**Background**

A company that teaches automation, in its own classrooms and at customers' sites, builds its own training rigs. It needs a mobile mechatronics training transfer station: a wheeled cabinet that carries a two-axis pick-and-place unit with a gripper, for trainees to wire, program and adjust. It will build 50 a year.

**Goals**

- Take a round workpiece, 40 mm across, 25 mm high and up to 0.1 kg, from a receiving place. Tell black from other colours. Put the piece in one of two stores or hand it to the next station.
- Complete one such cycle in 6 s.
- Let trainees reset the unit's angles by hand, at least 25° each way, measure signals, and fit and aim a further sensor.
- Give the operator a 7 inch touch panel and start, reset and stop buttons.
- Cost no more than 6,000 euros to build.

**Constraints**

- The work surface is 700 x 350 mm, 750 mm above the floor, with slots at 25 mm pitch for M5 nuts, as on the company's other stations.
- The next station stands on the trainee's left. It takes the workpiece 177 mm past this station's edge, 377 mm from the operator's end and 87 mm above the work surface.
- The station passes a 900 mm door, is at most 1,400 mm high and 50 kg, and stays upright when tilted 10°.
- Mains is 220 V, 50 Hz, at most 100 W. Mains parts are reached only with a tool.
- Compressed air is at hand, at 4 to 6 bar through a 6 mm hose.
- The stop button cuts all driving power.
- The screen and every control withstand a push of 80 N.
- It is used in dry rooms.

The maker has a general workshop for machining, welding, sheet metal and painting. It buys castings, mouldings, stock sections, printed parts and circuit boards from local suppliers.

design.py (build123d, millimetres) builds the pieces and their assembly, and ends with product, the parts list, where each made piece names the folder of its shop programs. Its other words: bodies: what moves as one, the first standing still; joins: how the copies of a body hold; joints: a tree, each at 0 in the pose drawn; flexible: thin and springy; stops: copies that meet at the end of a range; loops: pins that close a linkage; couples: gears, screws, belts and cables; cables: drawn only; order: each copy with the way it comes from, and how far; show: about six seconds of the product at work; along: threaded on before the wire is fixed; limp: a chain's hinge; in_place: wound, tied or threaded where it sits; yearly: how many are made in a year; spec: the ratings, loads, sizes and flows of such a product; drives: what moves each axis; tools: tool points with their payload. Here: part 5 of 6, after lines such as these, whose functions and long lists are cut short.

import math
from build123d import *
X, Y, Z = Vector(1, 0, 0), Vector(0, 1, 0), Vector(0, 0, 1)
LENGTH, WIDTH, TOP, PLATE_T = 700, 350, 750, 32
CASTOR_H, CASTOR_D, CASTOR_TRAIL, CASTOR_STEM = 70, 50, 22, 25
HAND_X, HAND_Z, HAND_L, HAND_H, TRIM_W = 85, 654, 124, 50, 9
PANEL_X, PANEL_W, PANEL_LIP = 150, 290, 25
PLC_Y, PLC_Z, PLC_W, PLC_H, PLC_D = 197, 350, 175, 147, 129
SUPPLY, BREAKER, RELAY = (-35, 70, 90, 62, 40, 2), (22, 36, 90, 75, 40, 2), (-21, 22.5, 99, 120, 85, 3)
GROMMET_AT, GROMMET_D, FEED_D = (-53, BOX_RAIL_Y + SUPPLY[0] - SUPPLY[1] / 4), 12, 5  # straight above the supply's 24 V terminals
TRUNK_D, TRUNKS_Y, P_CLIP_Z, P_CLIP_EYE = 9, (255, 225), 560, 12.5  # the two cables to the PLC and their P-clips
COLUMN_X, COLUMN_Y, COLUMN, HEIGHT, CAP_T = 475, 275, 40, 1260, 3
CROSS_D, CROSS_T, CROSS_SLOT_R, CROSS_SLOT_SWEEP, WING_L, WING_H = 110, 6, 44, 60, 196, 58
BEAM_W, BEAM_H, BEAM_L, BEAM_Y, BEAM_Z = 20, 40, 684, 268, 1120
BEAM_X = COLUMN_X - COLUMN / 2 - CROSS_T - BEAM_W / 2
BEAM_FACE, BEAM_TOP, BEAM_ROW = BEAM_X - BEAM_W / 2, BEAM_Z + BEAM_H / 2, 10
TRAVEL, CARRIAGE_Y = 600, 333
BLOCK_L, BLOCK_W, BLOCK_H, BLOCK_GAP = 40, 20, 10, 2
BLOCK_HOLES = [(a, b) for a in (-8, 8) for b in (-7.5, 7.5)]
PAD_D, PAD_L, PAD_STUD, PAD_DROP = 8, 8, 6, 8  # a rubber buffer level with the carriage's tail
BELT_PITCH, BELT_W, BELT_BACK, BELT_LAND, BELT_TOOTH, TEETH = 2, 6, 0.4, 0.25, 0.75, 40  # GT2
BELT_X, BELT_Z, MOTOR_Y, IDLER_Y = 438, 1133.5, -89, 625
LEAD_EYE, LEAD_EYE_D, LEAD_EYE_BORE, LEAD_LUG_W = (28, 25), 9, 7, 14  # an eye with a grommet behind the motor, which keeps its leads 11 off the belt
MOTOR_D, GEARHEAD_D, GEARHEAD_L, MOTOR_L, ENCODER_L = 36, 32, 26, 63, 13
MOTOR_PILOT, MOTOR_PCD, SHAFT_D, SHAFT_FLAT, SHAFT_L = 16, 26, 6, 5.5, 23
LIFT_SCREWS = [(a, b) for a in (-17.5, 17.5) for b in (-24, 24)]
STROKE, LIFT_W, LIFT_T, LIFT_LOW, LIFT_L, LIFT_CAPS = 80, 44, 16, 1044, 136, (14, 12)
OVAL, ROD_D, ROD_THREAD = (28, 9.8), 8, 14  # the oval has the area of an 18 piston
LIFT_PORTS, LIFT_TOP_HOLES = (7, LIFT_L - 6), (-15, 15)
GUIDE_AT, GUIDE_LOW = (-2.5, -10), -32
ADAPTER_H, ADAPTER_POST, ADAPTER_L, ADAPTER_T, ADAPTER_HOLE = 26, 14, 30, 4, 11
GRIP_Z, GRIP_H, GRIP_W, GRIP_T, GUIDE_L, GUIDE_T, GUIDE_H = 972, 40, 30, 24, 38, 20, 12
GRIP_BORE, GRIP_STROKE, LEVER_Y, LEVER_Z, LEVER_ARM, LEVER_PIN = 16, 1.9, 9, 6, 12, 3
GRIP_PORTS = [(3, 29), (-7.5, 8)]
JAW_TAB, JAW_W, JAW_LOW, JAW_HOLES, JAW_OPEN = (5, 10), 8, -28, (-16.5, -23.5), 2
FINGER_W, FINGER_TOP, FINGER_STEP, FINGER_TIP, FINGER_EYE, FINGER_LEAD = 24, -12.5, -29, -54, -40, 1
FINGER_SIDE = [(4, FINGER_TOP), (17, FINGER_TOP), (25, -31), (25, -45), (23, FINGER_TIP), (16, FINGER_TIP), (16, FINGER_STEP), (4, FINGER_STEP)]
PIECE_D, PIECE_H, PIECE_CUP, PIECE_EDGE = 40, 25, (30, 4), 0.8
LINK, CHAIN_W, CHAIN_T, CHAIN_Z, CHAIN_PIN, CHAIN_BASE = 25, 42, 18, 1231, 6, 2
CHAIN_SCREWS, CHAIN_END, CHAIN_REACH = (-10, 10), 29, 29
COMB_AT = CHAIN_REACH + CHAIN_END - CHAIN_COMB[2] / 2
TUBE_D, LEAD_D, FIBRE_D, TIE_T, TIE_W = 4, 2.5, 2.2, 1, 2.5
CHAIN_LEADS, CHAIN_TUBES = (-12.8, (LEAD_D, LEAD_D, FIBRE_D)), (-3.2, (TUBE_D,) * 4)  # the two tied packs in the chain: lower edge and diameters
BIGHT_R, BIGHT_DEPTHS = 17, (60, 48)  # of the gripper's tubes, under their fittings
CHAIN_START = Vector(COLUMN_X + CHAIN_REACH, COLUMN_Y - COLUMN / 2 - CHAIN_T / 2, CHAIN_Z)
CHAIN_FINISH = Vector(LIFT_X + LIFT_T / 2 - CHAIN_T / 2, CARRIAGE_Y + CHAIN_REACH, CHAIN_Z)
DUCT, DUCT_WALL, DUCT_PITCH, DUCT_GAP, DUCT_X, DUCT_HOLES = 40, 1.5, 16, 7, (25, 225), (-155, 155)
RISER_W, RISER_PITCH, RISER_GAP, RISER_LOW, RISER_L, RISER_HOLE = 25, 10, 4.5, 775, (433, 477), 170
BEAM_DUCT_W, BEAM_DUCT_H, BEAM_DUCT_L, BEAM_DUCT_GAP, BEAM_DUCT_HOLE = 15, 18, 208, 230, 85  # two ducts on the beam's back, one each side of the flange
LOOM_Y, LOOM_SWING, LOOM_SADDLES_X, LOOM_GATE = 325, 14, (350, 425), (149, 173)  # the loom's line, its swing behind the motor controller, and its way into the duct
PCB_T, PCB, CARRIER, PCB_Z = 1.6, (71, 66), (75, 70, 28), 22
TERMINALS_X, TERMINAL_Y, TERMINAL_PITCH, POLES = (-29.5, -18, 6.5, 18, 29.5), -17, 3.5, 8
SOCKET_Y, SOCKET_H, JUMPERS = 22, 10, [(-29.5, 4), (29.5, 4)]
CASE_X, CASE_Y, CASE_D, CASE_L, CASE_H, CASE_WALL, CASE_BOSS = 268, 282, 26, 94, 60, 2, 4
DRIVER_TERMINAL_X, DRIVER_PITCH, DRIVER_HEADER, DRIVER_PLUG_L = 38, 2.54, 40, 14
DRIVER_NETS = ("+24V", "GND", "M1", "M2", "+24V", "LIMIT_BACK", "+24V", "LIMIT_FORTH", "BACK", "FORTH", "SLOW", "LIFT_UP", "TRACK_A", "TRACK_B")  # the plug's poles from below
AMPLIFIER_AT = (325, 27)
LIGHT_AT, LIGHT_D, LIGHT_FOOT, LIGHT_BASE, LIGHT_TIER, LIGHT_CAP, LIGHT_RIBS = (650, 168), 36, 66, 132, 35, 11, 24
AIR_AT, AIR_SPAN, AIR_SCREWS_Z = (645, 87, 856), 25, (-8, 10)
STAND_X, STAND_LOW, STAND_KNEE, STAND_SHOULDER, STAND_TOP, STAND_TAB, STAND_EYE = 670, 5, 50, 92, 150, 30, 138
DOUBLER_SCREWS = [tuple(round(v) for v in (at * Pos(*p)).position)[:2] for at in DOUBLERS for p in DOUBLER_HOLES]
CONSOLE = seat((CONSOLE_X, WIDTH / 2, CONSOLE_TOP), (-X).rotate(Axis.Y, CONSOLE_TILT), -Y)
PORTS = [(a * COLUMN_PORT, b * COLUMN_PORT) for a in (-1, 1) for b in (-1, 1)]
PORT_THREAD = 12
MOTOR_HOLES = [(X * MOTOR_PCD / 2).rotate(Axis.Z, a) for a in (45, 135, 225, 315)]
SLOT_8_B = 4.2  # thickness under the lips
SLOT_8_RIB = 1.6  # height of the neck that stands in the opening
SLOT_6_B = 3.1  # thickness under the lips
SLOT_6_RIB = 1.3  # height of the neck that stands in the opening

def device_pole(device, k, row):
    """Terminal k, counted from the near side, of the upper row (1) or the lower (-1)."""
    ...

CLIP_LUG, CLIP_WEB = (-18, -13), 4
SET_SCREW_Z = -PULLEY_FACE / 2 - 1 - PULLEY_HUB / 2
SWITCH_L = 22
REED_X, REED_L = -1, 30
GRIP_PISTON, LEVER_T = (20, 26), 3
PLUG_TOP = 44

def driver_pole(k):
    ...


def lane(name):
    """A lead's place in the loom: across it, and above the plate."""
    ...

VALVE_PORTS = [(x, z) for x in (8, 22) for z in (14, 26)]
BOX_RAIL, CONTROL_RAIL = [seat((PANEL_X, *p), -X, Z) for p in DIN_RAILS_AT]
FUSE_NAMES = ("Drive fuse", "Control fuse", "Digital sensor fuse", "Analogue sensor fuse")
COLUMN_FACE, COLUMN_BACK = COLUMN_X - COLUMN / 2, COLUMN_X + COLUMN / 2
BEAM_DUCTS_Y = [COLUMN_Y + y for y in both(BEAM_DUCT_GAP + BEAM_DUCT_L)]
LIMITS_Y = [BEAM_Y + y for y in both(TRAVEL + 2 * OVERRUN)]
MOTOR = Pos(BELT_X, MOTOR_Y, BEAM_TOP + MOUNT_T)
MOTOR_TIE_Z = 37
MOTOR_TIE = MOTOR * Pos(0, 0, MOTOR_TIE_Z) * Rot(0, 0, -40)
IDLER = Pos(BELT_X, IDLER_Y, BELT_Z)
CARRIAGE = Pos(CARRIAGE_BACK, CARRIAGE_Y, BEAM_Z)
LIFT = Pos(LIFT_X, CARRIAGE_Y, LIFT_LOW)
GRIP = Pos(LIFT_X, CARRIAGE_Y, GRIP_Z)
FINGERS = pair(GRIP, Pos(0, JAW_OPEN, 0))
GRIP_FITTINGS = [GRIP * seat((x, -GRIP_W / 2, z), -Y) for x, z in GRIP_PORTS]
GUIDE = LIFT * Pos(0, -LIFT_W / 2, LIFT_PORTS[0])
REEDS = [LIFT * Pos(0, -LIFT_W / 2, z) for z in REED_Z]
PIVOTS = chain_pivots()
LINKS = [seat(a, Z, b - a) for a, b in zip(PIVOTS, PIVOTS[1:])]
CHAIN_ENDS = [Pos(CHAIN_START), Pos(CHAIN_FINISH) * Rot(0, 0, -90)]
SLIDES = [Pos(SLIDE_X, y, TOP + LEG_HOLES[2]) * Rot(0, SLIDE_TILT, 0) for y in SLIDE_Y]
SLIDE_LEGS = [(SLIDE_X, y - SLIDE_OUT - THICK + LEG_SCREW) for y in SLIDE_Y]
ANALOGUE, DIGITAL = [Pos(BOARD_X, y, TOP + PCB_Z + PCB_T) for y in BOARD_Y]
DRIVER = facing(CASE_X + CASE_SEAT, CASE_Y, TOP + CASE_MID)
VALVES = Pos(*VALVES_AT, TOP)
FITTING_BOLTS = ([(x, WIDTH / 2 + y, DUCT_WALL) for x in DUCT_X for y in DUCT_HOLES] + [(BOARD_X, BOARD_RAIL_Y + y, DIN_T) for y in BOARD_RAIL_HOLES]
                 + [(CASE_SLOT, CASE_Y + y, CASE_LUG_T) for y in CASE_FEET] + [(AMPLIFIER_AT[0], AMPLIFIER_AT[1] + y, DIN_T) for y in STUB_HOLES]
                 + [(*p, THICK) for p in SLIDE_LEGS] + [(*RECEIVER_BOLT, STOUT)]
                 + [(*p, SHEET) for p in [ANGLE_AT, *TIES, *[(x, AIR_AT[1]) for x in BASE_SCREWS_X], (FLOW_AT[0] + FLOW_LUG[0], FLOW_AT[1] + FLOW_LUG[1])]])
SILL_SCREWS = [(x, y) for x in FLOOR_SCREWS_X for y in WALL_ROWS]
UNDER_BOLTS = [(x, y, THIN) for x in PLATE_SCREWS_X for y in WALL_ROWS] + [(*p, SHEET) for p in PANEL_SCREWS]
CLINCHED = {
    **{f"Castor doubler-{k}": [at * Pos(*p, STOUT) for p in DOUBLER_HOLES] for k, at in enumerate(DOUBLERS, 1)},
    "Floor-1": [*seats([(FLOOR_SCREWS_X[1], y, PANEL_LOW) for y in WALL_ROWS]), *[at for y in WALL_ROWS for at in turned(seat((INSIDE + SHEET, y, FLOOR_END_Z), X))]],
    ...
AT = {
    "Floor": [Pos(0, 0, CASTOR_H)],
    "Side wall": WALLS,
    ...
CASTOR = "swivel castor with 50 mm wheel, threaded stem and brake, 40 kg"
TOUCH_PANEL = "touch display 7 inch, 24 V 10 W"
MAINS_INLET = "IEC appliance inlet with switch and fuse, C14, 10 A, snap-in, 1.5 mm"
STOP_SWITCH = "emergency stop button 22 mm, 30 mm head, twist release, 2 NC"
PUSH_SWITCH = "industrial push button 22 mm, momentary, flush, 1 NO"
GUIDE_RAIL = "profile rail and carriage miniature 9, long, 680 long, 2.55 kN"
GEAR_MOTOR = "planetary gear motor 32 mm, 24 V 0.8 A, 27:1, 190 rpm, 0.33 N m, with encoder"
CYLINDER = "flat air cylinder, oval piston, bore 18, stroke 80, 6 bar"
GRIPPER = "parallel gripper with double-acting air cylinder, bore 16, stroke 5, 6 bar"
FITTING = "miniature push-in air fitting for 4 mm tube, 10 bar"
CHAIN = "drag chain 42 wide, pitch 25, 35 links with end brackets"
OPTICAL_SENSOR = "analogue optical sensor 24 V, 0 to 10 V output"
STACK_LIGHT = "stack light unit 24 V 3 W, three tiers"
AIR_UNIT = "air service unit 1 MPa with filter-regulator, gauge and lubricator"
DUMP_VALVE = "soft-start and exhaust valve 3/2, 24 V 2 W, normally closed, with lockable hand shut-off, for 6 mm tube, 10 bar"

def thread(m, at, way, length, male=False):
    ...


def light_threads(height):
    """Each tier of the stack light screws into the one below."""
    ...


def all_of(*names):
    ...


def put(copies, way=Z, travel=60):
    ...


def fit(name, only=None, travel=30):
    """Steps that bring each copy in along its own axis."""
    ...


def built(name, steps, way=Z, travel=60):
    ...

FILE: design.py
NUT_HOSTS = [host for host, nuts in CLINCHED.items() for _ in nuts]
NUT_8 = {"bought": "hammer nut for profile 30, slot 8, M5, steel", "material": "mild steel", "finish": "zinc steel", "grams": 3.6, "threads": [thread(5, (0, 0, SLOT_8_RIB), -Z, SLOT_8_RIB + SLOT_8_B)]}
CABLE_TIE = {"bought": "cable tie 2.5 x 100, nylon", "material": "PA6", "finish": "black plastic", "grams": 0.3, "flexible": True}
LOCK_WASHER = {"bought": "toothed lock washer DIN 6798 A 5.3", "material": "spring steel", "finish": "zinc steel", "grams": 0.3}


def clinched(host):
    return [{"put": [host]}, *fit("Clinch nut", [k for k, h in enumerate(NUT_HOSTS, 1) if h == host], 10)]

def from_inside(front, near):
    """The plate's screws come in through the cabinet's open ends."""
    copies = [f"Plate screw-{k}" for k, (x, y, _) in enumerate(UNDER_BOLTS, 1) if (x < PANEL_X, y < WIDTH / 2) == (front, near)]
    return {"put": copies, "path": [[0, 0, -60], [-20, 0, 0], [0, 120 if near else -120, 0], [-LENGTH if front else LENGTH, 0, 0]]}


def bolt_down(*places, but=False):
    """The screws of the fittings at these places on the plate, or all but these."""
    return fit("Fitting screw", [k for k, bolt in enumerate(FITTING_BOLTS, 1) if (bolt[:2] in places) != but], 110)


def doubler_screws(through_wall):
    return fit("Doubler screw", [k for k, p in enumerate(DOUBLER_SCREWS, 1) if (p in SILL_SCREWS) == through_wall])


def button(body, head, nut, contacts):
    out = Plane(CONSOLE).z_dir
    return [put([body, head], out), put([nut], -out), put([contacts], -out)]


def slide(k):
    up, down = Plane(SLIDES[k - 1]).z_dir, Plane(SLIDES[k - 1]).x_dir
    sides, screws = (2 * k - 1, 2 * k), range(4 * k - 3, 4 * k + 1)
    steps = [{"put": [f"Slide bed-{k}"]}, put([f"Slide rail-{n}" for n in sides], up), *fit("Rail plate", screws), *fit("Slide rail screw", screws),
             *fit("Rail cap", sides), *fit("Slide stop", [k]), *fit("Slide stop screw", sides)]
    if k == 1:
        steps += [put(all_of("Optical sensor", "Sensor button"), -down), *fit("Sensor screw")]
    return [*fit("Leg", [k]), *bolt_down(SLIDE_LEGS[k - 1]), *built(f"slide {k}", steps, Z, 80), *fit("Lower leg screw", [k]), *fit("Upper leg screw", [k])]


def terminals(k):
    return [f"Blue terminal-{2 * k - 1}", f"Blue terminal-{2 * k}", f"Grey terminal-{2 * k - 1}", f"Grey terminal-{2 * k}", f"Orange terminal-{k}"]


SOLDERED = {"Analogue board-1": [*terminals(1), "Analogue socket-1"], "Digital board-1": [*terminals(2), "Digital socket-1", *all_of("Jumper")], "Driver board-1": ["Driver terminal-1"]}
LINK_BODIES = [f"chain link {k + 1}" for k in range(len(LINKS))]
PLUS, MINUS = "far", "near"


def spot(frame, *at):
    return list((frame * Pos(*at)).position)


def cable(d, finish, *runs):
    """Each run is a body, the corners that the cable takes on it and, if it is more than 3.2 diameters, the radius of their bends."""
    through = []
    for body, corners, *radius in runs:
        path = [Vector(p) for p in corners]
        ways = [(b - a).normalized() for a, b in zip(path, path[1:])]
        points = [(path[0], ways[0])]
        for corner, a, b in zip(path[1:], ways, ways[1:]):
            reach = max([3.2 * d, *radius]) * (b - a).length / (b + a).length
            points += [(corner - a * max(reach, 1), a), (corner + b * max(reach, 1), b)] if reach > 0.02 else []
        through += [[body, [round(v, 2) for v in p], [round(v, 4) for v in way]] for p, way in [*points, (path[-1], ways[-1])]]
    return {"d": d, "finish": finish, "through": through}


def fixed(d, finish, *corners):
    return cable(d, finish, ("frame", corners))


def in_loom(name, x, swing=0):
    across, up = lane(name)
    return x, LOOM_Y + across + swing, TOP + up


def loom(name, window, rise=0):
    """Over the saddles, behind the motor controller, through the gate of the second duct, and along that to a window."""
    x, y, z = in_loom(name, DUCT_X[1] - lane(name)[0], LOOM_SWING)
    lifted = [(x, y - 30, z), (x, y - 60, z + rise)] if rise else []
    return [in_loom(name, LOOM_SADDLES_X[0] - 8), in_loom(name, CASE_X + CASE_D + 8, LOOM_SWING), (x, y, z), *lifted, (x, window, z + rise)]


def terminal(board, block_, pole, window, z):
    """Out of a window of the second duct, and down into a spring terminal; leads to the outputs pass over those to the inputs."""
    x, y, top = spot(board, TERMINALS_X[block_] + 2.5, TERMINAL_Y + (pole + 0.5 - POLES / 2) * TERMINAL_PITCH, 11)
    foot, knee, arch = (194, 178, 22) if block_ == OUTPUTS else (192, 170, 17)
    return [(foot, window, z), (knee, y, top + arch), (x, y, top + arch), (x, y, top)]


def to_board(name, board, block_, pole, window):
    return [*loom(name, window), *terminal(board, block_, pole, window, TOP + lane(name)[1])]


def to_driver(net, window, z):
    """Out of a window of the second duct, and into a pole of the motor controller's plug."""
    x, y, level = spot(DRIVER, DRIVER_TERMINAL_X + DRIVER_PLUG_L + 3, driver_pole(DRIVER_NETS.index(net)), PCB_T + 7.5)
    return [(252, window, z), (x, window, level), (x, y, level)]


def loom_to_driver(name, net, window, rise=0):
    return [*loom(name, window, rise), *to_driver(net, window, TOP + lane(name)[1] + rise)]


def to_amplifier(name, window, z):
    x = AMPLIFIER_AT[0] - 38
    return [*loom(name, window), (x - 30, window, TOP + lane(name)[1]), (x - 12, 13, z), (x, 13, z)]


def far_duct_foot(name):
    """Down the far column duct and into the loom; the lower a lead lies there, the further back it comes down."""
    x, y, z = in_loom(name, COLUMN_X + 12 - lane(name)[1])
    return [(x, y, RISER_LOW + 30), (x, y, z)]


def near_duct_foot(name):
    """Down the near column duct, and round the column's front into the loom."""
    (x, y, top), (_, _, z) = far_duct_foot(name)
    near, front = y - 98, COLUMN_FACE - 9 + lane(name)[0]
    return [(x, near, top), (x, near, z), (front, near, z), (front, y, z)]


def over_foot(name, y):
    """From the plate's rear end, behind the column and over its foot flange into the loom."""
    x, far, z = in_loom(name, 540 + 1.25 * lane(name)[0])
    return [(x, y, TOP + 2), (x, far, TOP + 2), (505, far, z)]


def pack_level(k):
    """The middle of line k in the chain, counted from below."""
    return [low + sum(sizes[:n]) + d / 2 for low, sizes in (CHAIN_LEADS, CHAIN_TUBES) for n, d in enumerate(sizes)][k]


def through_chain(d, finish, k, start, on_carriage, *beyond):
    """start ends in the near column duct. The line loops back to the fixed end's comb, and leaves by the moving end's; on_carriage begins with the y at which it then turns."""
    level, base = pack_level(k), CHAIN_T / 2 - CHAIN_BASE - d / 2
    x, y, z = *start[-1][:2], CHAIN_Z + level
    into, out = [[spot(end, s * (COMB_AT - 2.5), base, level), spot(end, s * (CHAIN_REACH + 8), 0, level), spot(end, 5, 0, level)] for end, s in zip(CHAIN_ENDS, (-1, 1))]
    turn, comb_y = CHAIN_START.X - COMB_AT - 2 - 3.2 * d, into[0][1]
    loop = [(x, y, z), (turn, comb_y - 7.5 * d, z), (turn, comb_y, z)]
    links = [(body, [spot(at, 8, 0, level), spot(at, LINK - 8, 0, level)]) for body, at in zip(LINK_BODIES, LINKS)]
    return cable(d, finish, ("frame", [*start, *loop, *into]), *links, ("carriage", [*out[::-1], (out[0][0], on_carriage[0], z), *[(*p, z)[:3] for p in on_carriage[1:]]]), *beyond)


def reed_lead(k):
    name = ("lift down", "lift up")[k]
    x, y, z = spot(REEDS[k], 1, -2.5, REED_L / 2 - 1)
    turn = 294 + 3 * k
    start = [*near_duct_foot(name), *to_board(name, DIGITAL, INPUTS, 2 + k, 197.5 + 3 * k)][::-1]
    return through_chain(LEAD_D, BLACK, 1 - k, start, [turn, (x, turn, z + 30), (x, y, z + 12), (x, y, z)])


def jaw_fibre():
    """It hangs in a loop beside the gripper, which the lift's stroke draws out."""
    x, y, z = spot(GUIDE, *GUIDE_AT, GUIDE_LOW)
    eye = Vector(*spot(FINGERS[1], 0, FINGER_SIDE[2][0] + 5, FINGER_EYE))
    start = [*near_duct_foot("jaw fibre"), *to_amplifier("jaw fibre", 24.5, TOP + 29)][::-1]
    loop = [(-17, -9, 24), (-17, -9, 0), (-16, -43, 0), (-14, -43, 32), (-13, -20, 32), (-12, -20, 0), (0, -13, 0), (0, 0, 0)]
    return through_chain(FIBRE_D, BLACK, 2, start, [291, (x, 291, z + 120), (x, y, z + 45), (x, y, z - 4), (x - 14, y - 9, z - 24), (x - 14, y - 9, z - 36)], ("near jaw", [eye + p for p in loop]))


def air_tube(k, on_carriage, *beyond):
    x, y, z = spot(VALVES, VALVE_PORTS[3 - k][0], -40, VALVE_PORTS[3 - k][1])
    rise = (482, 219.5 + 4.4 * k)
    start = [(x, y, z), (x, rise[1], z), (540, rise[1], TOP + 13.5), (*rise, TOP + 13.5)]
    return through_chain(TUBE_D, CLEAR_TUBE, 3 + k, start, on_carriage, *beyond)


def gripper_tube(k):
    """It hangs in a bight, which the lift's stroke draws out: with the lift down, 45 mm of it or more are still slack."""
    x, y, z = spot(GRIP_FITTINGS[k], 0, 0, 22 + BIGHT_R)
    out, low = y - 2 * BIGHT_R, z - BIGHT_DEPTHS[k]
    return air_tube(k, [286 - 4.5 * k, (x, out, 1100), (x, out, 1060)],
                    ("hand", [(x, out, z), (x, out, low), (x, y, low), (x, y, z), spot(GRIP_FITTINGS[k], 0, 0, 6)], BIGHT_R - 0.1))


def into_column(end, side, window, depth):
    """From beam duct 0 or 1 behind the flange, and slantwise through a window of the column duct on its side. side 0 lies against the flange, and 1 beside it."""
    way, x = 1 - 2 * end, COLUMN_FACE + 2.2 + 3.4 * side
    y, slant = COLUMN_Y - way * (44 + 3 * side), depth - 2.5 * side
    return [(x, COLUMN_Y - way * (WING_L / 2 - 3), window), (x, y, window), (x + slant, y + way * slant, window), (x + slant, y + way * slant, window - 40)]


def duct_mouth(end, x, z):
    return x, COLUMN_Y + (2 * end - 1) * (BEAM_DUCT_GAP / 2 - 4), z


def motor_lead(d, name, side, *end):
    """From the back of the encoder cap, under the tie on the motor, through the mount's eye, and along the near beam duct."""
    r, cap = MOTOR_D / 2, GEARHEAD_L + MOTOR_L + 6.5
    down = [spot(MOTOR_TIE, 4 * side - 2, r + out, up - MOTOR_TIE_Z) for out, up in ((0, cap), (13, cap), (13, cap - 20), (d / 2, MOTOR_TIE_Z + 12), (d / 2, MOTOR_TIE_Z - 6))]
    eye, x, z = spot(MOTOR, LEAD_EYE[0] + (1.6 if side else -1.9), LEAD_EYE[1], 0), 454.5 + 3.5 * side, 1113.8
    way = [(*eye[:2], eye[2] + 6), (*eye[:2], z), (x, BEAM_DUCTS_Y[0] - BEAM_DUCT_L / 2 - 1, z), duct_mouth(0, x, z)]
    return fixed(d, BLACK, *down, *way, *into_column(0, side, 1116.5, 15 + 2 * side), *near_duct_foot(name), *end)


def out_of_switch(y, way, in_slot=True):
    """Out of the switch at y, along the beam's slot or just under the beam."""
    low, start = BEAM_TOP - BEAM_H, y + way * SWITCH_L / 2
    return [(BEAM_X, start, low + 2), (BEAM_X, start + way * 3.5, low + 2)] if in_slot else [(BEAM_X, start, low - 3.5), (BEAM_X, start + way * 2, low - 3.5)]


def switch_lead(name, start, window, x, column, *end):
    """Across the beam's underside, and up through a window of a beam duct."""
    far, under, z = window > COLUMN_Y, BEAM_TOP - BEAM_H - 7, BEAM_Z - BEAM_ROW - 0.5
    way = [(BEAM_X, window, under), (x, window, under), (x, window, z), duct_mouth(far, x, z)]
    return fixed(LEAD_D, BLACK, *start, *way, *into_column(far, *column), *(far_duct_foot if far else near_duct_foot)(name), *end)


def flange_switch_lead(name, start, y, x, *end):
    """From a switch before the flange, under that and into the far column duct."""
    window = 1068.5
    return fixed(LEAD_D, BLACK, start, (BEAM_X, y, start[2]), (BEAM_X, y, window), (x, y, window), (x, y, window - 40), *far_duct_foot(name), *end)


def trunk(k, board, x, arch, drop):
    """From a board's plug over the far edge, in at the hand hole, through its P-clip on the controller panel, and down to the PLC."""
    y, clip = TRUNKS_Y[k], PANEL_X - 1 - TRUNK_D / 2
    inside = [(x, y + 15, HAND_Z), (clip, y, P_CLIP_Z + 28), (clip, y, P_CLIP_Z - 28), (x, y - 5, PLC_TOP + 40), (x, y - 5, PLC_TOP + 1.5)]
    return cable(TRUNK_D, CREAM, ("frame", [spot(board, 0, SOCKET_Y, PLUG_TOP + up) for up in (-1, 0)]), ("frame", arch, 55), ("frame", [*drop, *inside]))


def pole(device, k, row):
    rail = BOX_RAIL if device in (SUPPLY, BREAKER) else CONTROL_RAIL
    return spot(rail, *(device_pole(device, k, row) + Vector(0, device[0], -4)))


def before(point, x):
    return x, point[1], point[2]


def mains_wire(finish, start, end, x):
    return fixed(2, finish, start, before(start, x), before(end, x), end)


def down_to_plc(d, finish, start):
    """From a lower terminal on the 24 V rail."""
    x = start[0] - 16
    y = start[1] + (70 if x < 80 else 45)
    return fixed(d, finish, start, before(start, x), (x, y, PLC_TOP + 22), (x, y, PLC_TOP))


BLACK, GREY, CLEAR_TUBE, CREAM, EARTH_WIRE = "black rubber", "#8d8f8a rubber", "clear", "#c9c5a8 rubber", "#9fb81e plastic"
OUTPUTS, INPUTS = 1, 2
PLC_TOP = PLC_Z + PLC_H / 2 - 1.5
FEED_X = PANEL_X + GROMMET_AT[0]


def visit(y):
    return {"move": {"travel": y - CARRIAGE_Y}, "seconds": 0.4 + abs(y - CARRIAGE_Y) / 250}


GRIP_SHUT = LEVER_Y * JAW_OPEN / LEVER_ARM

product = {
    "name": "Mechatronics training transfer station with a two-axis pick-and-place robot and gripper",
    "yearly": 50,
    "pieces": {
        "Floor": {"folder": "floor", "material": "steel DC01", "finish": "#d2d2cd paint"},
        "Side wall": {"folder": "side_wall", "material": "steel DC01", "finish": "#d2d2cd paint"},
        "Cross rail": {"folder": "cross_rail", "material": "steel DC01", "finish": "#d2d2cd paint"},
        "Clinch nut": {"bought": "CLINCH M5"},
        "Castor fork": {"bought": CASTOR, "material": "steel", "finish": "zinc steel", "grams": 130, "threads": [thread(10, (0, 0, 0), Z, CASTOR_STEM, male=True)]},
        "Castor wheel": {"bought": CASTOR, "material": "rubber", "finish": "grey rubber", "grams": 45},
        "Castor washer": {"bought": "ISO7089 M10"},
        "Castor nut": {"bought": "ISO7040 M10"},
        "Castor doubler": {"folder": "castor_doubler", "material": "mild steel S235", "finish": "#d2d2cd paint"},
        "Doubler screw": {"bought": "ISO7380 M5x10"},
        "Cabinet screw": {"bought": "ISO7380 M5x8"},
        "Hand-hole trim": {"bought": "oval hand-hole grommet 124 x 50 for 1.5 mm sheet", "material": "TPE", "finish": "black rubber", "grams": 16},
        "Controller panel": {"folder": "controller_panel", "material": "steel DC01", "finish": "#d2d2cd paint"},
        "Panel screw": {"bought": "ISO7380 M5x8"},
        "Supply rail": {"bought": "DIN rail TS35 x 7.5, cut to 150", "material": "steel", "finish": "zinc steel", "grams": 50},
        "Control rail": {"bought": "DIN rail TS35 x 7.5, cut to 75", "material": "steel", "finish": "zinc steel", "grams": 25},
        "Supply rail screw": {"bought": "ISO7380 M5x8"},
        "Power supply": {"bought": "DIN-rail power supply 220 V to 24 V 4.2 A 100 W, class II", "material": "PC", "finish": "#4a4d52 plastic", "grams": 270},
        "Circuit breaker": {"bought": "two-pole circuit breaker 230 V 6 A", "material": "PA6", "finish": "white plastic", "grams": 210},
        "Safety relay": {"bought": "emergency stop safety relay 24 V, two channels, monitored reset, contacts 6 A, with signal contact", "material": "PA6", "finish": "yellow plastic", "grams": 190},
        **{name: {"bought": f"DIN-rail fuse terminal with a 5 x 20 fuse, 24 V {amps} A", "material": "PA6", "finish": "#8d9094 plastic", "grams": 20} for name, amps in zip(FUSE_NAMES, (2, 2, 1, 0.5))},
        "Zero-volt terminal": {"bought": "DIN-rail earthing terminal 4 mm2, clamps on its rail", "material": "PA6", "finish": "#9fb81e plastic", "grams": 25},
        "Earth lock washer": LOCK_WASHER,
        "Earth tag": {"bought": "ring terminal M5, 1.5 mm2", "material": "copper", "finish": "tin", "grams": 1},
        "Earth screw": {"bought": "ISO7380 M5x8"},
        "Power box": {"folder": "power_box", "material": "steel DC01", "finish": "#d2d2cd paint"},
        "Mains inlet": {"bought": MAINS_INLET, "material": "pa6", "finish": "black plastic", "grams": 27},
        "Mains rocker": {"bought": MAINS_INLET, "material": "pc", "finish": "red plastic", "grams": 1.5},
        "Grommet": {"bought": "rubber grommet for a 12 mm hole, 12 x 5, 1.5 mm panel", "material": "rubber", "finish": "black rubber", "grams": 1},
        "Box screw": {"bought": "ISO7380 M5x8"},
        "Box lid": {"folder": "box_lid", "material": "steel DC01", "finish": "#d2d2cd paint"},
        "Box lid washer": LOCK_WASHER,
        "Box lid screw": {"bought": "ISO7380 M5x8"},
        "PLC": {"bought": "PLC 24 V 12 W with digital, analogue and counter modules on its rail", "material": "PC", "finish": "#3d4244 plastic", "grams": 1700},
        "PLC screw": {"bought": "ISO7380 M5x10"},
        "Cable P-clip": {"bought": "P-clip for a 9 mm cable, M5", "material": "PA6", "finish": "black plastic", "grams": 2},
        "P-clip screw": {"bought": "ISO7380 M5x8"},
        "Plate end profile": {"folder": "plate_end_profile", "material": "aluminium 6063-T6", "finish": "anodised aluminium"},
        "Plate middle profile": {"folder": "plate_middle_profile", "material": "aluminium 6063-T6", "finish": "anodised aluminium"},
        "Edge strip": {"folder": "edge_strip", "material": "ABS", "finish": "black plastic"},
        "Plate nut": NUT_8,
        "Plate screw": {"bought": "ISO7380 M5x10"},
        "Near cheek": {"folder": "near_cheek", "material": "steel DC01", "finish": "#a9ab9f paint"},
        "Far cheek": {"folder": "far_cheek", "material": "steel DC01", "finish": "#a9ab9f paint"},
        "Cheek screw": {"bought": "ISO7380 M5x8"},
        "Console front": {"folder": "console_front", "material": "steel DC01", "finish": "#d2d2cd paint"},
        "Console screw": {"bought": "ISO7380 M5x8"},
        "Console blank": {"folder": "console_blank", "material": "steel DC01", "finish": "#d2d2cd paint"},
        "Socket strip": {"folder": "socket_strip", "material": "steel DC01", "finish": "#d2d2cd paint"},
        "Module screw": {"bought": "ISO7380 M5x8"},
        "Signal socket": {"bought": "4 mm safety socket, M12, black", "material": "PA6", "finish": "black plastic", "grams": 5, "threads": [thread(12, (0, 0, 0), -Z, 14, male=True)]},
        "Ground socket": {"bought": "4 mm safety socket, M12, blue", "material": "PA6", "finish": "#1f3f9a plastic", "grams": 5, "threads": [thread(12, (0, 0, 0), -Z, 14, male=True)]},
        "Socket nut": {"bought": "ring nut for a safety socket, 12 x 0.75", "material": "brass", "finish": "nickel", "grams": 1, "threads": [thread(12, (0, 0, 0), Z, 3)]},
        "Emergency stop body": {"bought": STOP_SWITCH, "material": "pa6", "finish": "black plastic", "grams": 14, "threads": [thread(22, (0, 0, -13), Z, 12.5, male=True)]},
        "Emergency stop head": {"bought": STOP_SWITCH, "material": "pa6", "finish": "red plastic", "grams": 9},
        "Emergency stop nut": {"bought": STOP_SWITCH, "material": "pa6", "finish": "grey plastic", "grams": 4, "threads": [thread(22, (0, 0, -8), Z, 6)]},
        "Emergency stop contacts": {"bought": STOP_SWITCH, "material": "pa6", "finish": "grey plastic", "grams": 28},
        "Button barrel": {"bought": PUSH_SWITCH, "material": "pa66", "finish": "black plastic", "grams": 12, "threads": [thread(22, (0, 0, -1), -Z, 13, male=True)]},
        "Push button": {"bought": PUSH_SWITCH, "material": "pc", "finish": "green plastic", "grams": 2.5},
        "Button nut": {"bought": PUSH_SWITCH, "material": "pa66", "finish": "grey plastic", "grams": 3, "threads": [thread(22, (0, 0, -2), -Z, 5)]},
        "Button contacts": {"bought": PUSH_SWITCH, "material": "pa66", "finish": "grey plastic", "grams": 19},
        "Touch panel bracket": {"folder": "touch_panel_bracket", "material": "mild steel S235", "finish": "#e4e1d5 paint"},
        "Bracket screw": {"bought": "ISO4762 M5x12"},
        "Touch panel": {"bought": TOUCH_PANEL, "material": "PC", "finish": "#3a3a3c plastic", "grams": 900},
        "Touch panel frame": {"bought": TOUCH_PANEL, "material": "aluminium", "finish": "#7d8376 paint", "grams": 300},
        "Touch screen": {"bought": TOUCH_PANEL, "material": "glass", "finish": "#3f6c78 plastic", "grams": 200},
        "Screen gasket": {"bought": TOUCH_PANEL, "material": "rubber", "finish": "black rubber", "grams": 5},
        "Touch panel plug": {"bought": TOUCH_PANEL, "material": "PA6", "finish": "#2f6a42 plastic", "grams": 4},
        "Panel clip": {"bought": "mounting clip for a touch display", "material": "steel", "finish": "zinc steel", "grams": 8, "threads": [thread(4, (0, 4.5, -12), -Z, CLIP_WEB)]},
        "Clip screw": {"bought": "ISO4026 M4x25"},
        "Foot flange": {"folder": "foot_flange", "material": "aluminium 6061-T6", "finish": "anodised aluminium"},
        "Column": {"folder": "column", "material": "aluminium 6063-T6", "finish": "anodised aluminium", "threads": [thread(5, (*p, 0), Z, PORT_THREAD) for p in PORTS]},
        "Column screw": {"bought": "ISO10642 M5x16"},
        "Foot washer": {"bought": "ISO7089 M5"},
        "Foot screw": {"bought": "ISO4017 M5x16"},
        "Column nut": {**NUT_8, "bought": "hammer nut with leaf spring for profile 40, slot 8, M5, steel", "grams": 3.8},
        "Column cap": {"bought": "end cap for profile 40 x 40", "material": "PA6", "finish": "black plastic", "grams": 6},
        "Beam flange": {"folder": "beam_flange", "material": "aluminium 6061-T6", "finish": "anodised aluminium"},
        "Flange stop": {"folder": "flange_stop", "material": "aluminium 6061-T6", "finish": "anodised aluminium"},
        "Flange screw": {"bought": "ISO4762 M5x12"},
        "Beam": {"folder": "beam", "material": "aluminium 6063-T6", "finish": "anodised aluminium"},
        "Beam nut": {"bought": "hammer nut for profile 20, slot 6, M4, steel", "material": "mild steel", "finish": "zinc steel", "grams": 1.2, "threads": [thread(4, (0, 0, SLOT_6_RIB), -Z, SLOT_6_RIB + SLOT_6_B)]},
        "Beam screw": {"bought": "ISO4762 M4x12"},
        "Beam duct": {"bought": "slotted wiring duct 15 x 18, cut to 208", "material": "PVC", "finish": "#8e918c plastic", "grams": 17},
        "Beam duct lid": {"bought": "lid for wiring duct 15, cut to 208", "material": "PVC", "finish": "#888c98 plastic", "grams": 7, "flexible": True},
        "Beam duct screw": {"bought": "ISO7380 M4x6"},
        "Rail": {"bought": GUIDE_RAIL, "material": "bearing steel", "finish": "ground steel", "grams": 258},
        "Rail block": {"bought": GUIDE_RAIL, "material": "bearing steel", "finish": "ground steel", "grams": 26, "threads": [thread(3, (*p, BLOCK_H), -Z, 3) for p in BLOCK_HOLES]},
        "Rail screw": {"bought": "ISO4762 M3x8"},
        "End stop": {"folder": "end_stop", "material": "aluminium 6061-T6", "finish": "anodised aluminium"},
        "Stop pad": {"bought": "rubber buffer 8 x 8 with one M3 stud", "material": "rubber", "finish": "black rubber", "grams": 1.2, "threads": [thread(3, (0, 0, 0), -Z, PAD_STUD, male=True)]},
        "Stop screw": {"bought": "ISO4762 M4x10"},
        "Position switch": {"bought": "magnetic position switch 24 V PNP, block 22 x 12", "material": "PA6", "finish": "black plastic", "grams": 5},
        "Switch screw": {"bought": "ISO7380 M4x12"},
        "Slot switch": {"bought": "magnetic position switch 24 V PNP for slot 6", "material": "PA6", "finish": "#8d8f8a plastic", "grams": 2, "threads": [thread(3, (-8, 0, 0), -Z, 5)]},
        "Limit switch": {"bought": "reed switch 24 V 0.1 A for slot 6, normally closed", "material": "PA6", "finish": "#8d8f8a plastic", "grams": 2, "threads": [thread(3, (-8, 0, 0), -Z, 5)]},
        "Slot switch screw": {"bought": "ISO4026 M3x6"},
        "Motor mount": {"folder": "motor_mount", "material": "aluminium 6061-T6", "finish": "anodised aluminium"},
        "Gearhead": {"bought": GEAR_MOTOR, "material": "steel", "finish": "blackened steel", "grams": 110, "threads": [thread(3, p, Z, 6) for p in MOTOR_HOLES]},
        "Motor": {"bought": GEAR_MOTOR, "material": "steel", "finish": "zinc steel", "grams": 220},
        "Encoder": {"bought": GEAR_MOTOR, "material": "PA6", "finish": "black plastic", "grams": 15},
        "Motor shaft": {"bought": GEAR_MOTOR, "material": "steel C45", "finish": "steel", "grams": 7},
        "Motor cable tie": {"bought": "cable tie 3.6 x 140, nylon", "material": "PA6", "finish": "black plastic", "grams": 1, "flexible": True},
        "Motor lead grommet": {"bought": "rubber grommet for a 9 mm hole, 9 x 7, 5 mm panel", "material": "rubber", "finish": "black rubber", "grams": 0.5},
        "Motor screw": {"bought": "ISO10642 M3x10"},
        "Drive pulley": {"bought": "timing pulley GT2, 40 teeth, 6 mm belt, bore 6", "material": "aluminium 6061", "finish": "aluminium", "grams": 15, "threads": [thread(4, (SHAFT_D / 2, 0, SET_SCREW_Z), X, 6)]},
        "Pulley set screw, thread lock": {"bought": "ISO4026 M4x5"},
        "Idler fork": {"folder": "idler_fork", "material": "aluminium 6061-T6", "finish": "anodised aluminium"},
        "Idler pulley": {"folder": "idler_pulley", "material": "aluminium 6061-T6", "finish": "anodised aluminium"},
        "Idler bearing outer ring": {"bought": "BEARING 685"},
        "Idler bearing inner ring": {"bought": "BEARING 685"},
        "Idler shim": {"bought": "shim ring 5 x 7 x 1, steel", "material": "steel", "finish": "steel", "grams": 0.2},
        "Idler axle": {"bought": "ground shaft 5 g6, cut to 24", "material": "stainless steel", "finish": "ground steel", "grams": 3.7},
        "Axle set screw, thread lock": {"bought": "ISO4026 M3x6"},
        "Mount screw": {"bought": "ISO4762 M4x10"},
        "Timing belt": {"bought": "timing belt GT2, 2 mm pitch, 6 wide, cut to 1508", "material": "rubber", "finish": "black rubber", "grams": 11, "flexible": True},
        "Carriage": {"folder": "carriage", "material": "aluminium 6061-T6", "finish": "anodised aluminium"},
        "Carriage magnet": {"bought": "MAGNET 6x10"},
        "Pivot pin": {"bought": "ISO2338 5x32"},
        "Carriage screw": {"bought": "ISO4762 M3x25"},
        "Belt clamp": {"folder": "belt_clamp", "material": "aluminium 6061-T6", "finish": "anodised aluminium"},
        "Clamp screw": {"bought": "ISO10642 M3x8"},
        "Lift flange": {"folder": "lift_flange", "material": "aluminium 6061-T6", "finish": "anodised aluminium"},
        "Lift flange screw": {"bought": "ISO4762 M4x12"},
        "Cylinder barrel": {"bought": CYLINDER, "material": "aluminium", "finish": "#8b8f88 paint", "grams": 130, "threads": [thread(4, (LIFT_T / 2, y, BEAM_Z - LIFT_LOW + z), -X, 6) for y, z in LIFT_SCREWS]},
        "Cylinder rod cap": {"bought": CYLINDER, "material": "aluminium", "finish": "aluminium", "grams": 24, "threads": [thread(5, (0, LIFT_W / 2, LIFT_PORTS[0]), -Y, 5), thread(4, (0, -LIFT_W / 2, LIFT_PORTS[0]), Y, 8)]},
        "Cylinder end cap": {"bought": CYLINDER, "material": "aluminium", "finish": "aluminium", "grams": 22, "threads": [thread(5, (4, LIFT_W / 2, LIFT_PORTS[1]), -Y, 5), *[thread(4, (-2, y, LIFT_L), -Z, 8) for y in LIFT_TOP_HOLES]]},
        "Piston rod": {"bought": CYLINDER, "material": "stainless steel", "finish": "chrome", "grams": 58, "threads": [thread(6, (0, 0, -2), -Z, ROD_THREAD, male=True)]},
        "Piston seal": {"bought": CYLINDER, "material": "rubber NBR", "finish": "black rubber", "grams": 0.4},
        "Cylinder screw": {"bought": "ISO10642 M4x10"},
        "Throttle": {"bought": "one-way throttle M5, 4 mm tube, 10 bar", "material": "brass", "finish": "nickel", "grams": 8, "threads": [thread(5, (0, 0, 0), -Z, 4, male=True)]},
        "Reed switch": {"bought": "reed switch 24 V for a cylinder groove", "material": "PA6", "finish": "black plastic", "grams": 4, "threads": [thread(2.5, (REED_X, -5, -10), Y, 7.7)]},
        "Reed switch screw": {"bought": "ISO4026 M2.5x6"},
        "Fibre guide": {"folder": "fibre_guide", "material": "PA12", "finish": "black plastic"},
        "Guide screw": {"bought": "ISO4762 M4x8"},
        "Chain bracket": {"folder": "chain_bracket", "material": "steel DC01", "finish": "#a9ab9f paint"},
        "Chain bracket screw": {"bought": "ISO7380 M4x8"},
        "Rod nut": {"bought": "ISO4035 M6"},
        "Gripper adapter": {"folder": "gripper_adapter", "material": "aluminium 6061-T6", "finish": "anodised aluminium"},
        "Adapter screw": {"bought": "ISO4762 M3x10"},
        "Gripper body": {"bought": GRIPPER, "material": "aluminium", "finish": "aluminium", "grams": 58, "threads": [*[thread(3, (0, s * ADAPTER_HOLE, GRIP_H), -Z, 7) for s in (-1, 1)], *[thread(5, (x, -GRIP_W / 2, z), Y, 4.5) for x, z in GRIP_PORTS]]},
        "Gripper guide": {"bought": GRIPPER, "material": "stainless steel", "finish": "#5f5d55 paint", "grams": 36},
        "Gripper piston": {"bought": GRIPPER, "material": "stainless steel", "finish": "steel", "grams": 9},
        "Far gripper lever": {"bought": GRIPPER, "material": "stainless steel", "finish": "steel", "grams": 2},
        "Near gripper lever": {"bought": GRIPPER, "material": "stainless steel", "finish": "steel", "grams": 2},
        "Gripper jaw": {"bought": GRIPPER, "material": "stainless steel", "finish": "steel", "grams": 12, "threads": [thread(3, (0, JAW_TAB[0], z), Y, JAW_TAB[1] - JAW_TAB[0]) for z in JAW_HOLES]},
        "Gripper fitting": {"bought": FITTING, "material": "brass", "finish": "nickel", "grams": 3, "threads": [thread(5, (0, 0, 0), -Z, 3.5, male=True)]},
        "Fitting collar": {"bought": FITTING, "material": "acetal", "finish": "#d2321e plastic", "grams": 0.2},
        "Finger": {"folder": "finger", "material": "aluminium 6061-T6", "finish": "anodised aluminium"},
        "Finger screw": {"bought": "ISO4762 M3x12"},
        "Jaw sensor": {"bought": "diffuse fibre-optic sensor head M3", "material": "stainless steel", "finish": "steel", "grams": 1, "threads": [thread(3, (0, 0, 0), -Z, 4.5, male=True)]},
        "Support arm": {"folder": "support_arm", "material": "mild steel S235", "finish": "#a9ab9f paint"},
        "Arm screw": {"bought": "ISO7380 M5x10"},
        "Chain support": {"folder": "chain_support", "material": "PA12", "finish": "#2b2b31 plastic"},
        "Support screw, thread lock": {"bought": "ISO7380 M5x10"},
        "Chain fixed end": {"bought": CHAIN, "material": "PA6", "finish": "black plastic", "grams": 12},
        "Chain link": {"bought": CHAIN, "material": "PA6", "finish": "black plastic", "grams": 6},
        "Chain moving end": {"bought": CHAIN, "material": "PA6", "finish": "black plastic", "grams": 12},
        "Chain screw": {"bought": "ISO7380 M5x8"},
        "Chain lead tie": CABLE_TIE,
        "Chain tube tie": CABLE_TIE,
        "Near column duct": {"bought": "slotted wiring duct 25 x 40, cut to 433", "material": "PVC", "finish": "#8e918c plastic", "grams": 75},
        "Near column duct lid": {"bought": "lid for wiring duct 25, cut to 433", "material": "PVC", "finish": "#888c98 plastic", "grams": 22, "flexible": True},
        "Far column duct": {"bought": "slotted wiring duct 25 x 40, cut to 477", "material": "PVC", "finish": "#8e918c plastic", "grams": 82},
        "Far column duct lid": {"bought": "lid for wiring duct 25, cut to 477", "material": "PVC", "finish": "#888c98 plastic", "grams": 24, "flexible": True},
        "Column duct screw": {"bought": "ISO7380 M5x10"},
        "Plate duct": {"bought": "slotted wiring duct 40 x 40, cut to 350", "material": "PVC", "finish": "#9fa196 plastic", "grams": 70},
        "Plate duct lid": {"bought": "lid for wiring duct 40, cut to 350", "material": "PVC", "finish": "#9fa196 plastic", "grams": 27, "flexible": True},
        "Board rail": {"bought": "DIN rail TS35 x 7.5, cut to 185", "material": "steel", "finish": "zinc steel", "grams": 62},
        "Short rail": {"bought": "DIN rail TS35 x 7.5, cut to 50", "material": "steel", "finish": "zinc steel", "grams": 17},
        "Leg": {"folder": "leg", "material": "mild steel S235", "finish": "#a9ab9f paint"},
        "Receiver post": {"folder": "receiver_post", "material": "mild steel S235", "finish": "#a9ab9f paint"},
        "Sensor bracket": {"folder": "sensor_bracket", "material": "steel DC01", "finish": "#a9ab9f paint"},
        "Tie mount": {"bought": "cable tie saddle for an M5 screw", "material": "PA6", "finish": "#e8e6d8 plastic", "grams": 2},
        "Loom tie": CABLE_TIE,
        "Flow sensor": {"bought": "air flow sensor 24 V for 6 mm tube, 10 bar, 0 to 10 V output", "material": "PA6", "finish": "#26282b plastic", "grams": 35},
        "Dump valve": {"bought": DUMP_VALVE, "material": "aluminium", "finish": "#b4b59c paint", "grams": 130},
        "Air unit base": {"folder": "air_unit_base", "material": "steel DC01", "finish": "#a9ab9f paint"},
        "Fitting screw": {"bought": "ISO7380 M5x10"},
        "Board carrier": {"bought": "DIN-rail carrier for a 71 x 66 circuit board", "material": "PA6", "finish": "#43a558 plastic", "grams": 32},
        "Analogue board": {"folder": "analogue_board", "material": "FR4", "finish": "#15202b plastic"},
        "Digital board": {"folder": "digital_board", "material": "FR4", "finish": "#15202b plastic"},
        "Blue terminal": {"bought": "spring terminal block, 8 poles, 3.5 pitch, blue", "material": "PA6", "finish": "#2f7fd0 plastic", "grams": 6},
        "Grey terminal": {"bought": "spring terminal block, 8 poles, 3.5 pitch, grey", "material": "PA6", "finish": "#8d9094 plastic", "grams": 6},
        "Orange terminal": {"bought": "spring terminal block, 8 poles, 3.5 pitch, orange", "material": "PA6", "finish": "#ee6a1c plastic", "grams": 6},
        "Jumper": {"bought": "two-pin header with jumper", "material": "PA6", "finish": "#e8a020 plastic", "grams": 0.3},
        "Analogue socket": {"bought": "D-sub socket, 15 ways, upright", "material": "steel", "finish": "nickel", "grams": 9},
        "Digital socket": {"bought": "ribbon socket IEEE 488, 24 ways, with wire latches", "material": "steel", "finish": "nickel", "grams": 14},
        "Analogue plug": {"bought": "D-sub plug, 15 ways, metal hood", "material": "zinc", "finish": "nickel", "grams": 35},
        "Digital plug": {"bought": "ribbon plug IEEE 488, 24 ways, metal hood", "material": "zinc", "finish": "nickel", "grams": 45},
        "Controller case": {"folder": "controller_case", "material": "PA12", "finish": "white plastic"},
        "Driver board": {"folder": "driver_board", "material": "FR4", "finish": "green plastic"},
        "Driver terminal": {"bought": "terminal header, 14 poles, 2.54 pitch, 6 A", "material": "PA6", "finish": "#3f9a62 plastic", "grams": 3},
        "Driver plug": {"bought": "spring terminal plug, 14 poles, 2.54 pitch, 6 A", "material": "PA6", "finish": "#3f9a62 plastic", "grams": 10},
        "Board screw": {"bought": "TAPPING 2.2x6.5"},
        "Controller lid": {"folder": "controller_lid", "material": "ABS", "finish": "black plastic"},
        "Lid screw": {"bought": "TAPPING 2.2x6.5", "finish": "blackened steel"},
        "Fibre amplifier": {"bought": "fibre-optic amplifier 24 V PNP, two channels", "material": "PC", "finish": "black plastic", "grams": 30},
        "Receiver": {"folder": "receiver", "material": "aluminium 6061-T6", "finish": "anodised aluminium"},
        "Receiver screw": {"bought": "ISO7380 M4x10"},
        "Receiver sensor": {"bought": "diffuse fibre-optic sensor head M4", "material": "stainless steel", "finish": "steel", "grams": 2, "threads": [thread(4, (0, 0, 0), -Z, 17, male=True)]},
        "Slide bed": {"folder": "slide_bed", "material": "aluminium 6063-T6", "finish": "anodised aluminium"},
        "Slide rail": {"folder": "slide_rail", "material": "aluminium 6063-T6", "finish": "anodised aluminium"},
        "Rail cap": {"folder": "rail_cap", "material": "ABS", "finish": "black plastic"},
        "Rail plate": {"folder": "rail_plate", "material": "steel DC01", "finish": "#a9ab9f paint"},
        "Slide rail screw": {"bought": "ISO7380 M4x16"},
        "Slide stop": {"folder": "slide_stop", "material": "steel DC01", "finish": "#a9ab9f paint"},
        "Slide stop screw": {"bought": "ISO7380 M4x8"},
        "Optical sensor": {"bought": OPTICAL_SENSOR, "material": "PA6", "finish": "#26282b plastic", "grams": 40},
        "Sensor button": {"bought": OPTICAL_SENSOR, "material": "PA6", "finish": "#2a86d6 plastic", "grams": 0.3},
        "Sensor screw": {"bought": "ISO7380 M4x8"},
        "Lower leg screw": {"bought": "ISO7380 M4x16"},
        "Upper leg screw": {"bought": "ISO7380 M4x8"},
        "Red workpiece": {"folder": "workpiece", "material": "acetal (POM)", "finish": "#d3202c plastic"},
        "Black workpiece": {"folder": "workpiece", "material": "acetal (POM)", "finish": "black plastic"},
        "Valve island": {"bought": "valve island 24 V 3 W, two bistable 5/2 valves with unreduced pilot air, one on a lockable pressure regulator with return flow, 15-pin D-sub, 7 bar", "material": "aluminium", "finish": "#dcdcd4 plastic", "grams": 600},
        "Valve plug": {"bought": "D-sub plug, 15 ways, metal hood", "material": "zinc", "finish": "nickel", "grams": 35},
        "Stack light base": {"bought": STACK_LIGHT, "material": "PC", "finish": "black plastic", "grams": 70, "threads": light_threads(LIGHT_BASE)[1:]},
        "Green lamp": {"bought": STACK_LIGHT, "material": "PC", "finish": "#12634a plastic", "grams": 22, "threads": light_threads(LIGHT_TIER)},
        "Amber lamp": {"bought": STACK_LIGHT, "material": "PC", "finish": "#f0701a plastic", "grams": 22, "threads": light_threads(LIGHT_TIER)},

        "Red lamp": {"bought": STACK_LIGHT, "material": "PC", "finish": "#b3141e plastic", "grams": 22, "threads": light_threads(LIGHT_TIER)},
        "Stack light cap": {"bought": STACK_LIGHT, "material": "PC", "finish": "black plastic", "grams": 6, "threads": light_threads(LIGHT_CAP)[:1]},
        "Lug screw": {"bought": "ISO4762 M5x12"},
        "Air unit stand": {"folder": "air_unit_stand", "material": "steel DC01", "finish": "#a9ab9f paint"},
        "Stand screw": {"bought": "ISO7380 M5x8"},
        "Air unit": {"bought": AIR_UNIT, "material": "aluminium", "finish": "#b4b59c paint", "grams": 330, "threads": [thread(4, (STAND_X - AIR_AT[0], 0, z), -X, 9) for z in AIR_SCREWS_Z]},
        "Regulator knob": {"bought": AIR_UNIT, "material": "acetal", "finish": "black plastic", "grams": 45},
        "Filter bowl": {"bought": AIR_UNIT, "material": "PC", "finish": "clear", "grams": 8},
        "Lubricator bowl": {"bought": AIR_UNIT, "material": "PC", "finish": "clear", "grams": 20},
        "Gauge": {"bought": AIR_UNIT, "material": "steel", "finish": "black paint", "grams": 40},
        "Gauge dial": {"bought": AIR_UNIT, "material": "aluminium", "finish": "#deded2 paint", "grams": 2},
        "Outlet collar": {"bought": AIR_UNIT, "material": "acetal", "finish": "#2030d0 plastic", "grams": 0.5},
        "Air unit screw": {"bought": "ISO7380 M4x8"},
    },
    "bodies": {
        "frame": [],
        "carriage": all_of("Rail block", "Carriage", "Carriage magnet", "Pivot pin", "Carriage screw", "Belt clamp", "Clamp screw", "Lift flange", "Lift flange screw", "Cylinder barrel", "Cylinder rod cap",
                           "Cylinder end cap", "Cylinder screw", "Throttle", "Reed switch", "Reed switch screw", "Fibre guide", "Guide screw", "Chain bracket", "Chain bracket screw", "Chain moving end")
        + ["Chain screw-3", "Chain screw-4", "Chain lead tie-2", "Chain tube tie-2"] + [f"Clinch nut-{k}" for k, host in enumerate(NUT_HOSTS, 1) if host == "Chain bracket-1"],
        "hand": all_of("Piston rod", "Piston seal", "Rod nut", "Gripper adapter", "Adapter screw", "Gripper body", "Gripper guide", "Gripper fitting", "Fitting collar"),
        "gripper piston": ["Gripper piston-1"],
        "far lever": ["Far gripper lever-1"],
        "near lever": ["Near gripper lever-1"],
        "far jaw": ["Gripper jaw-1", "Finger-1", "Finger screw-1", "Finger screw-2"],
        "near jaw": ["Gripper jaw-2", "Finger-2", "Finger screw-3", "Finger screw-4", "Jaw sensor-1"],
        "drive pulley": all_of("Motor shaft", "Drive pulley", "Pulley set screw, thread lock"),
        "idler": all_of("Idler pulley", "Idler bearing outer ring"),
        **{body: [f"Chain link-{k}"] for k, body in enumerate(LINK_BODIES, 1)},
    },
    # The screws of motor, rail and stops, and all that ride with the carriage, are set with thread lock.
    "joins": [
        *[[f"Clinch nut-{k}", host, "press"] for k, host in enumerate(NUT_HOSTS, 1)],
        *[[f"Hand-hole trim-{k}", f"Side wall-{2 - k % 2}", "snap"] for k in range(1, 5)],
        *[[copy, "Supply rail-1", "snap"] for copy in all_of("Power supply", "Circuit breaker")],
        *[[copy, "Control rail-1", "snap"] for copy in all_of("Safety relay", *FUSE_NAMES, "Zero-volt terminal")],
        ["Mains inlet-1", "Power box-1", "snap"], ["Grommet-1", "Power box-1", "snap"], ["Motor lead grommet-1", "Motor mount-1", "snap"],
        *[[copy, "Touch panel-1", "clamp"] for copy in all_of("Panel clip")],
        # The edge strips are stuck on with foam tape, which lets them grow more than the plate
        *[[strip, profile, "glue"] for strip in all_of("Edge strip") for profile in all_of("Plate end profile", "Plate middle profile")],
        ["Column cap-1", "Column-1", "press"],  # its peg has ribs that give
        ["Motor cable tie-1", "Motor-1", "tie"], ["Loom tie-1", "Tie mount-4", "tie"], ["Loom tie-2", "Tie mount-5", "tie"],
        *[[f"Chain {pack} tie-{k}", end, "tie"] for pack in ("lead", "tube") for k, end in enumerate(all_of("Chain fixed end", "Chain moving end"), 1)],
        *[[copy, "Idler pulley-1", "press"] for copy in all_of("Idler bearing outer ring")],
        # The pivot pin is m6 in a reamed hole and may be barely tight: it is shut in
        ["Pivot pin-1", "Carriage-1", "press"], ["Carriage magnet-1", "Carriage-1", "glue"],
        *[[f"{duct} lid-{k + 1}", f"{duct}-{k + 1}", "snap"] for duct in ("Near column duct", "Far column duct", "Beam duct", "Plate duct") for k in range(len(AT[duct]))],
        *[[copy, "Board rail-1", "snap"] for copy in all_of("Board carrier")],
        ["Analogue board-1", "Board carrier-1", "snap"], ["Digital board-1", "Board carrier-2", "snap"],
        *[[copy, board, "solder"] for board, copies in SOLDERED.items() for copy in copies],
        # The plugs are pushed in and then held by their jack screws or latches
        ["Analogue plug-1", "Analogue socket-1", "press"], ["Digital plug-1", "Digital socket-1", "press"], ["Valve plug-1", "Valve island-1", "press"], ["Driver plug-1", "Driver terminal-1", "press"],
        ["Fibre amplifier-1", "Short rail-1", "snap"],
        *[[f"Rail cap-{k}", f"Slide rail-{k}", "glue"] for k in range(1, 5)],
        ["Red workpiece-1", "Slide bed-1", "rests"], *[[copy, "Slide bed-2", "rests"] for copy in all_of("Black workpiece")],
    ],
    # Foot, crossing and carriage flange are set by hand (65, 30 and 28 degrees each way) and clamped by two screws each. They, the idler's tensioning slide,
    # the braked castors and the buttons are moved only by hand, and are not listed as joints
    "joints": [
        {"name": "travel", "type": "slide", "on": "frame", "moves": "carriage", "at": spot(CARRIAGE), "axis": [0, 1, 0], "range": [y - CARRIAGE_Y for y in LIMITS_Y]},
        {"name": "lift", "type": "slide", "on": "carriage", "moves": "hand", "at": spot(LIFT), "axis": [0, 0, -1], "range": [0, STROKE]},
        {"name": "grip", "type": "slide", "on": "hand", "moves": "gripper piston", "at": spot(GRIP, 0, 0, GRIP_PISTON[0]), "axis": [0, 0, 1], "range": [0, GRIP_STROKE]},
        *[{"name": f"{side} lever", "type": "hinge", "on": "hand", "moves": f"{side} lever", "at": spot(GRIP, 0, s * LEVER_Y, LEVER_Z), "axis": [-s, 0, 0]} for side, s in ((PLUS, 1), (MINUS, -1))],
        *[{"name": f"{side} jaw", "type": "slide", "on": "hand", "moves": f"{side} jaw", "at": spot(GRIP, 0, s * LEVER_Y, -7), "axis": [0, -s, 0]} for side, s in ((PLUS, 1), (MINUS, -1))],
        {"name": "drive pulley", "type": "hinge", "on": "frame", "moves": "drive pulley", "at": [BELT_X, MOTOR_Y, BELT_Z], "axis": [0, 0, -1]},
        {"name": "idler", "type": "hinge", "on": "frame", "moves": "idler", "at": spot(IDLER), "axis": [0, 0, -1]},
        *[{"name": body, "type": "hinge", "on": before, "moves": body, "at": list(pin), "axis": [0, 0, 1], "range": [-25, 25], "limp": True} for before, body, pin in zip(["frame", *LINK_BODIES], LINK_BODIES, PIVOTS)],
    ],
    "stops": [
        *[{"joint": "travel", "at": y - CARRIAGE_Y, "between": ["Carriage-1", f"Stop pad-{k}"]} for k, y in enumerate(LIMITS_Y, 1)],
        {"joint": "lift", "at": 0, "between": ["Piston rod-1", "Cylinder end cap-1"]},
        {"joint": "lift", "at": STROKE, "between": ["Piston rod-1", "Cylinder rod cap-1"]},
        *[{"joint": "grip", "at": end, "between": ["Gripper piston-1", "Gripper body-1"]} for end in (0, GRIP_STROKE)],
    ],
    "loops": [
        *[{"between": [f"{side} lever", "gripper piston"], "type": "slot", "along": [0, 1, 0], "at": spot(GRIP, 0, 0, LEVER_Z), "axis": [1, 0, 0]} for side in (PLUS, MINUS)],
        *[{"between": [f"{side} jaw", f"{side} lever"], "type": "slot", "along": [0, 0, 1], "at": spot(GRIP, 0, s * LEVER_Y, LEVER_Z - LEVER_ARM), "axis": [1, 0, 0]} for side, s in ((PLUS, 1), (MINUS, -1))],
        {"between": [LINK_BODIES[-1], "carriage"], "at": list(CHAIN_FINISH), "axis": [0, 0, 1]},
    ],
    "couples": [
        {"follows": "drive pulley", "drive": "travel", "ratio": 360 / (TEETH * BELT_PITCH), "between": ["Drive pulley-1", "Belt clamp-1"], "belt": "Timing belt-1"},
        {"follows": "idler", "drive": "drive pulley", "between": ["Idler pulley-1", "Drive pulley-1"], "belt": "Timing belt-1"},
    ],
    # Rated and peak are the motor's at 0.8 and 1.15 A, and the gripper's at 4 and 6 bar. The lift's air is held to 2 bar.
    "drives": [
        {"joint": "travel", "by": ["Gearhead-1", "Motor shaft-1"], "rated": 26, "peak": 40, "speed": 250},
        {"joint": "lift", "by": ["Cylinder barrel-1", "Piston rod-1"], "rated": 51, "peak": 51, "speed": 200},
        {"joint": "grip", "by": ["Gripper body-1", "Gripper piston-1"], "rated": 69, "peak": 104, "speed": 20},
    ],
    "tools": [{"on": "Finger-1", "at": spot(FINGERS[0], 0, PIECE_D / 2, FINGER_EYE), "payload_kg": 0.1}],
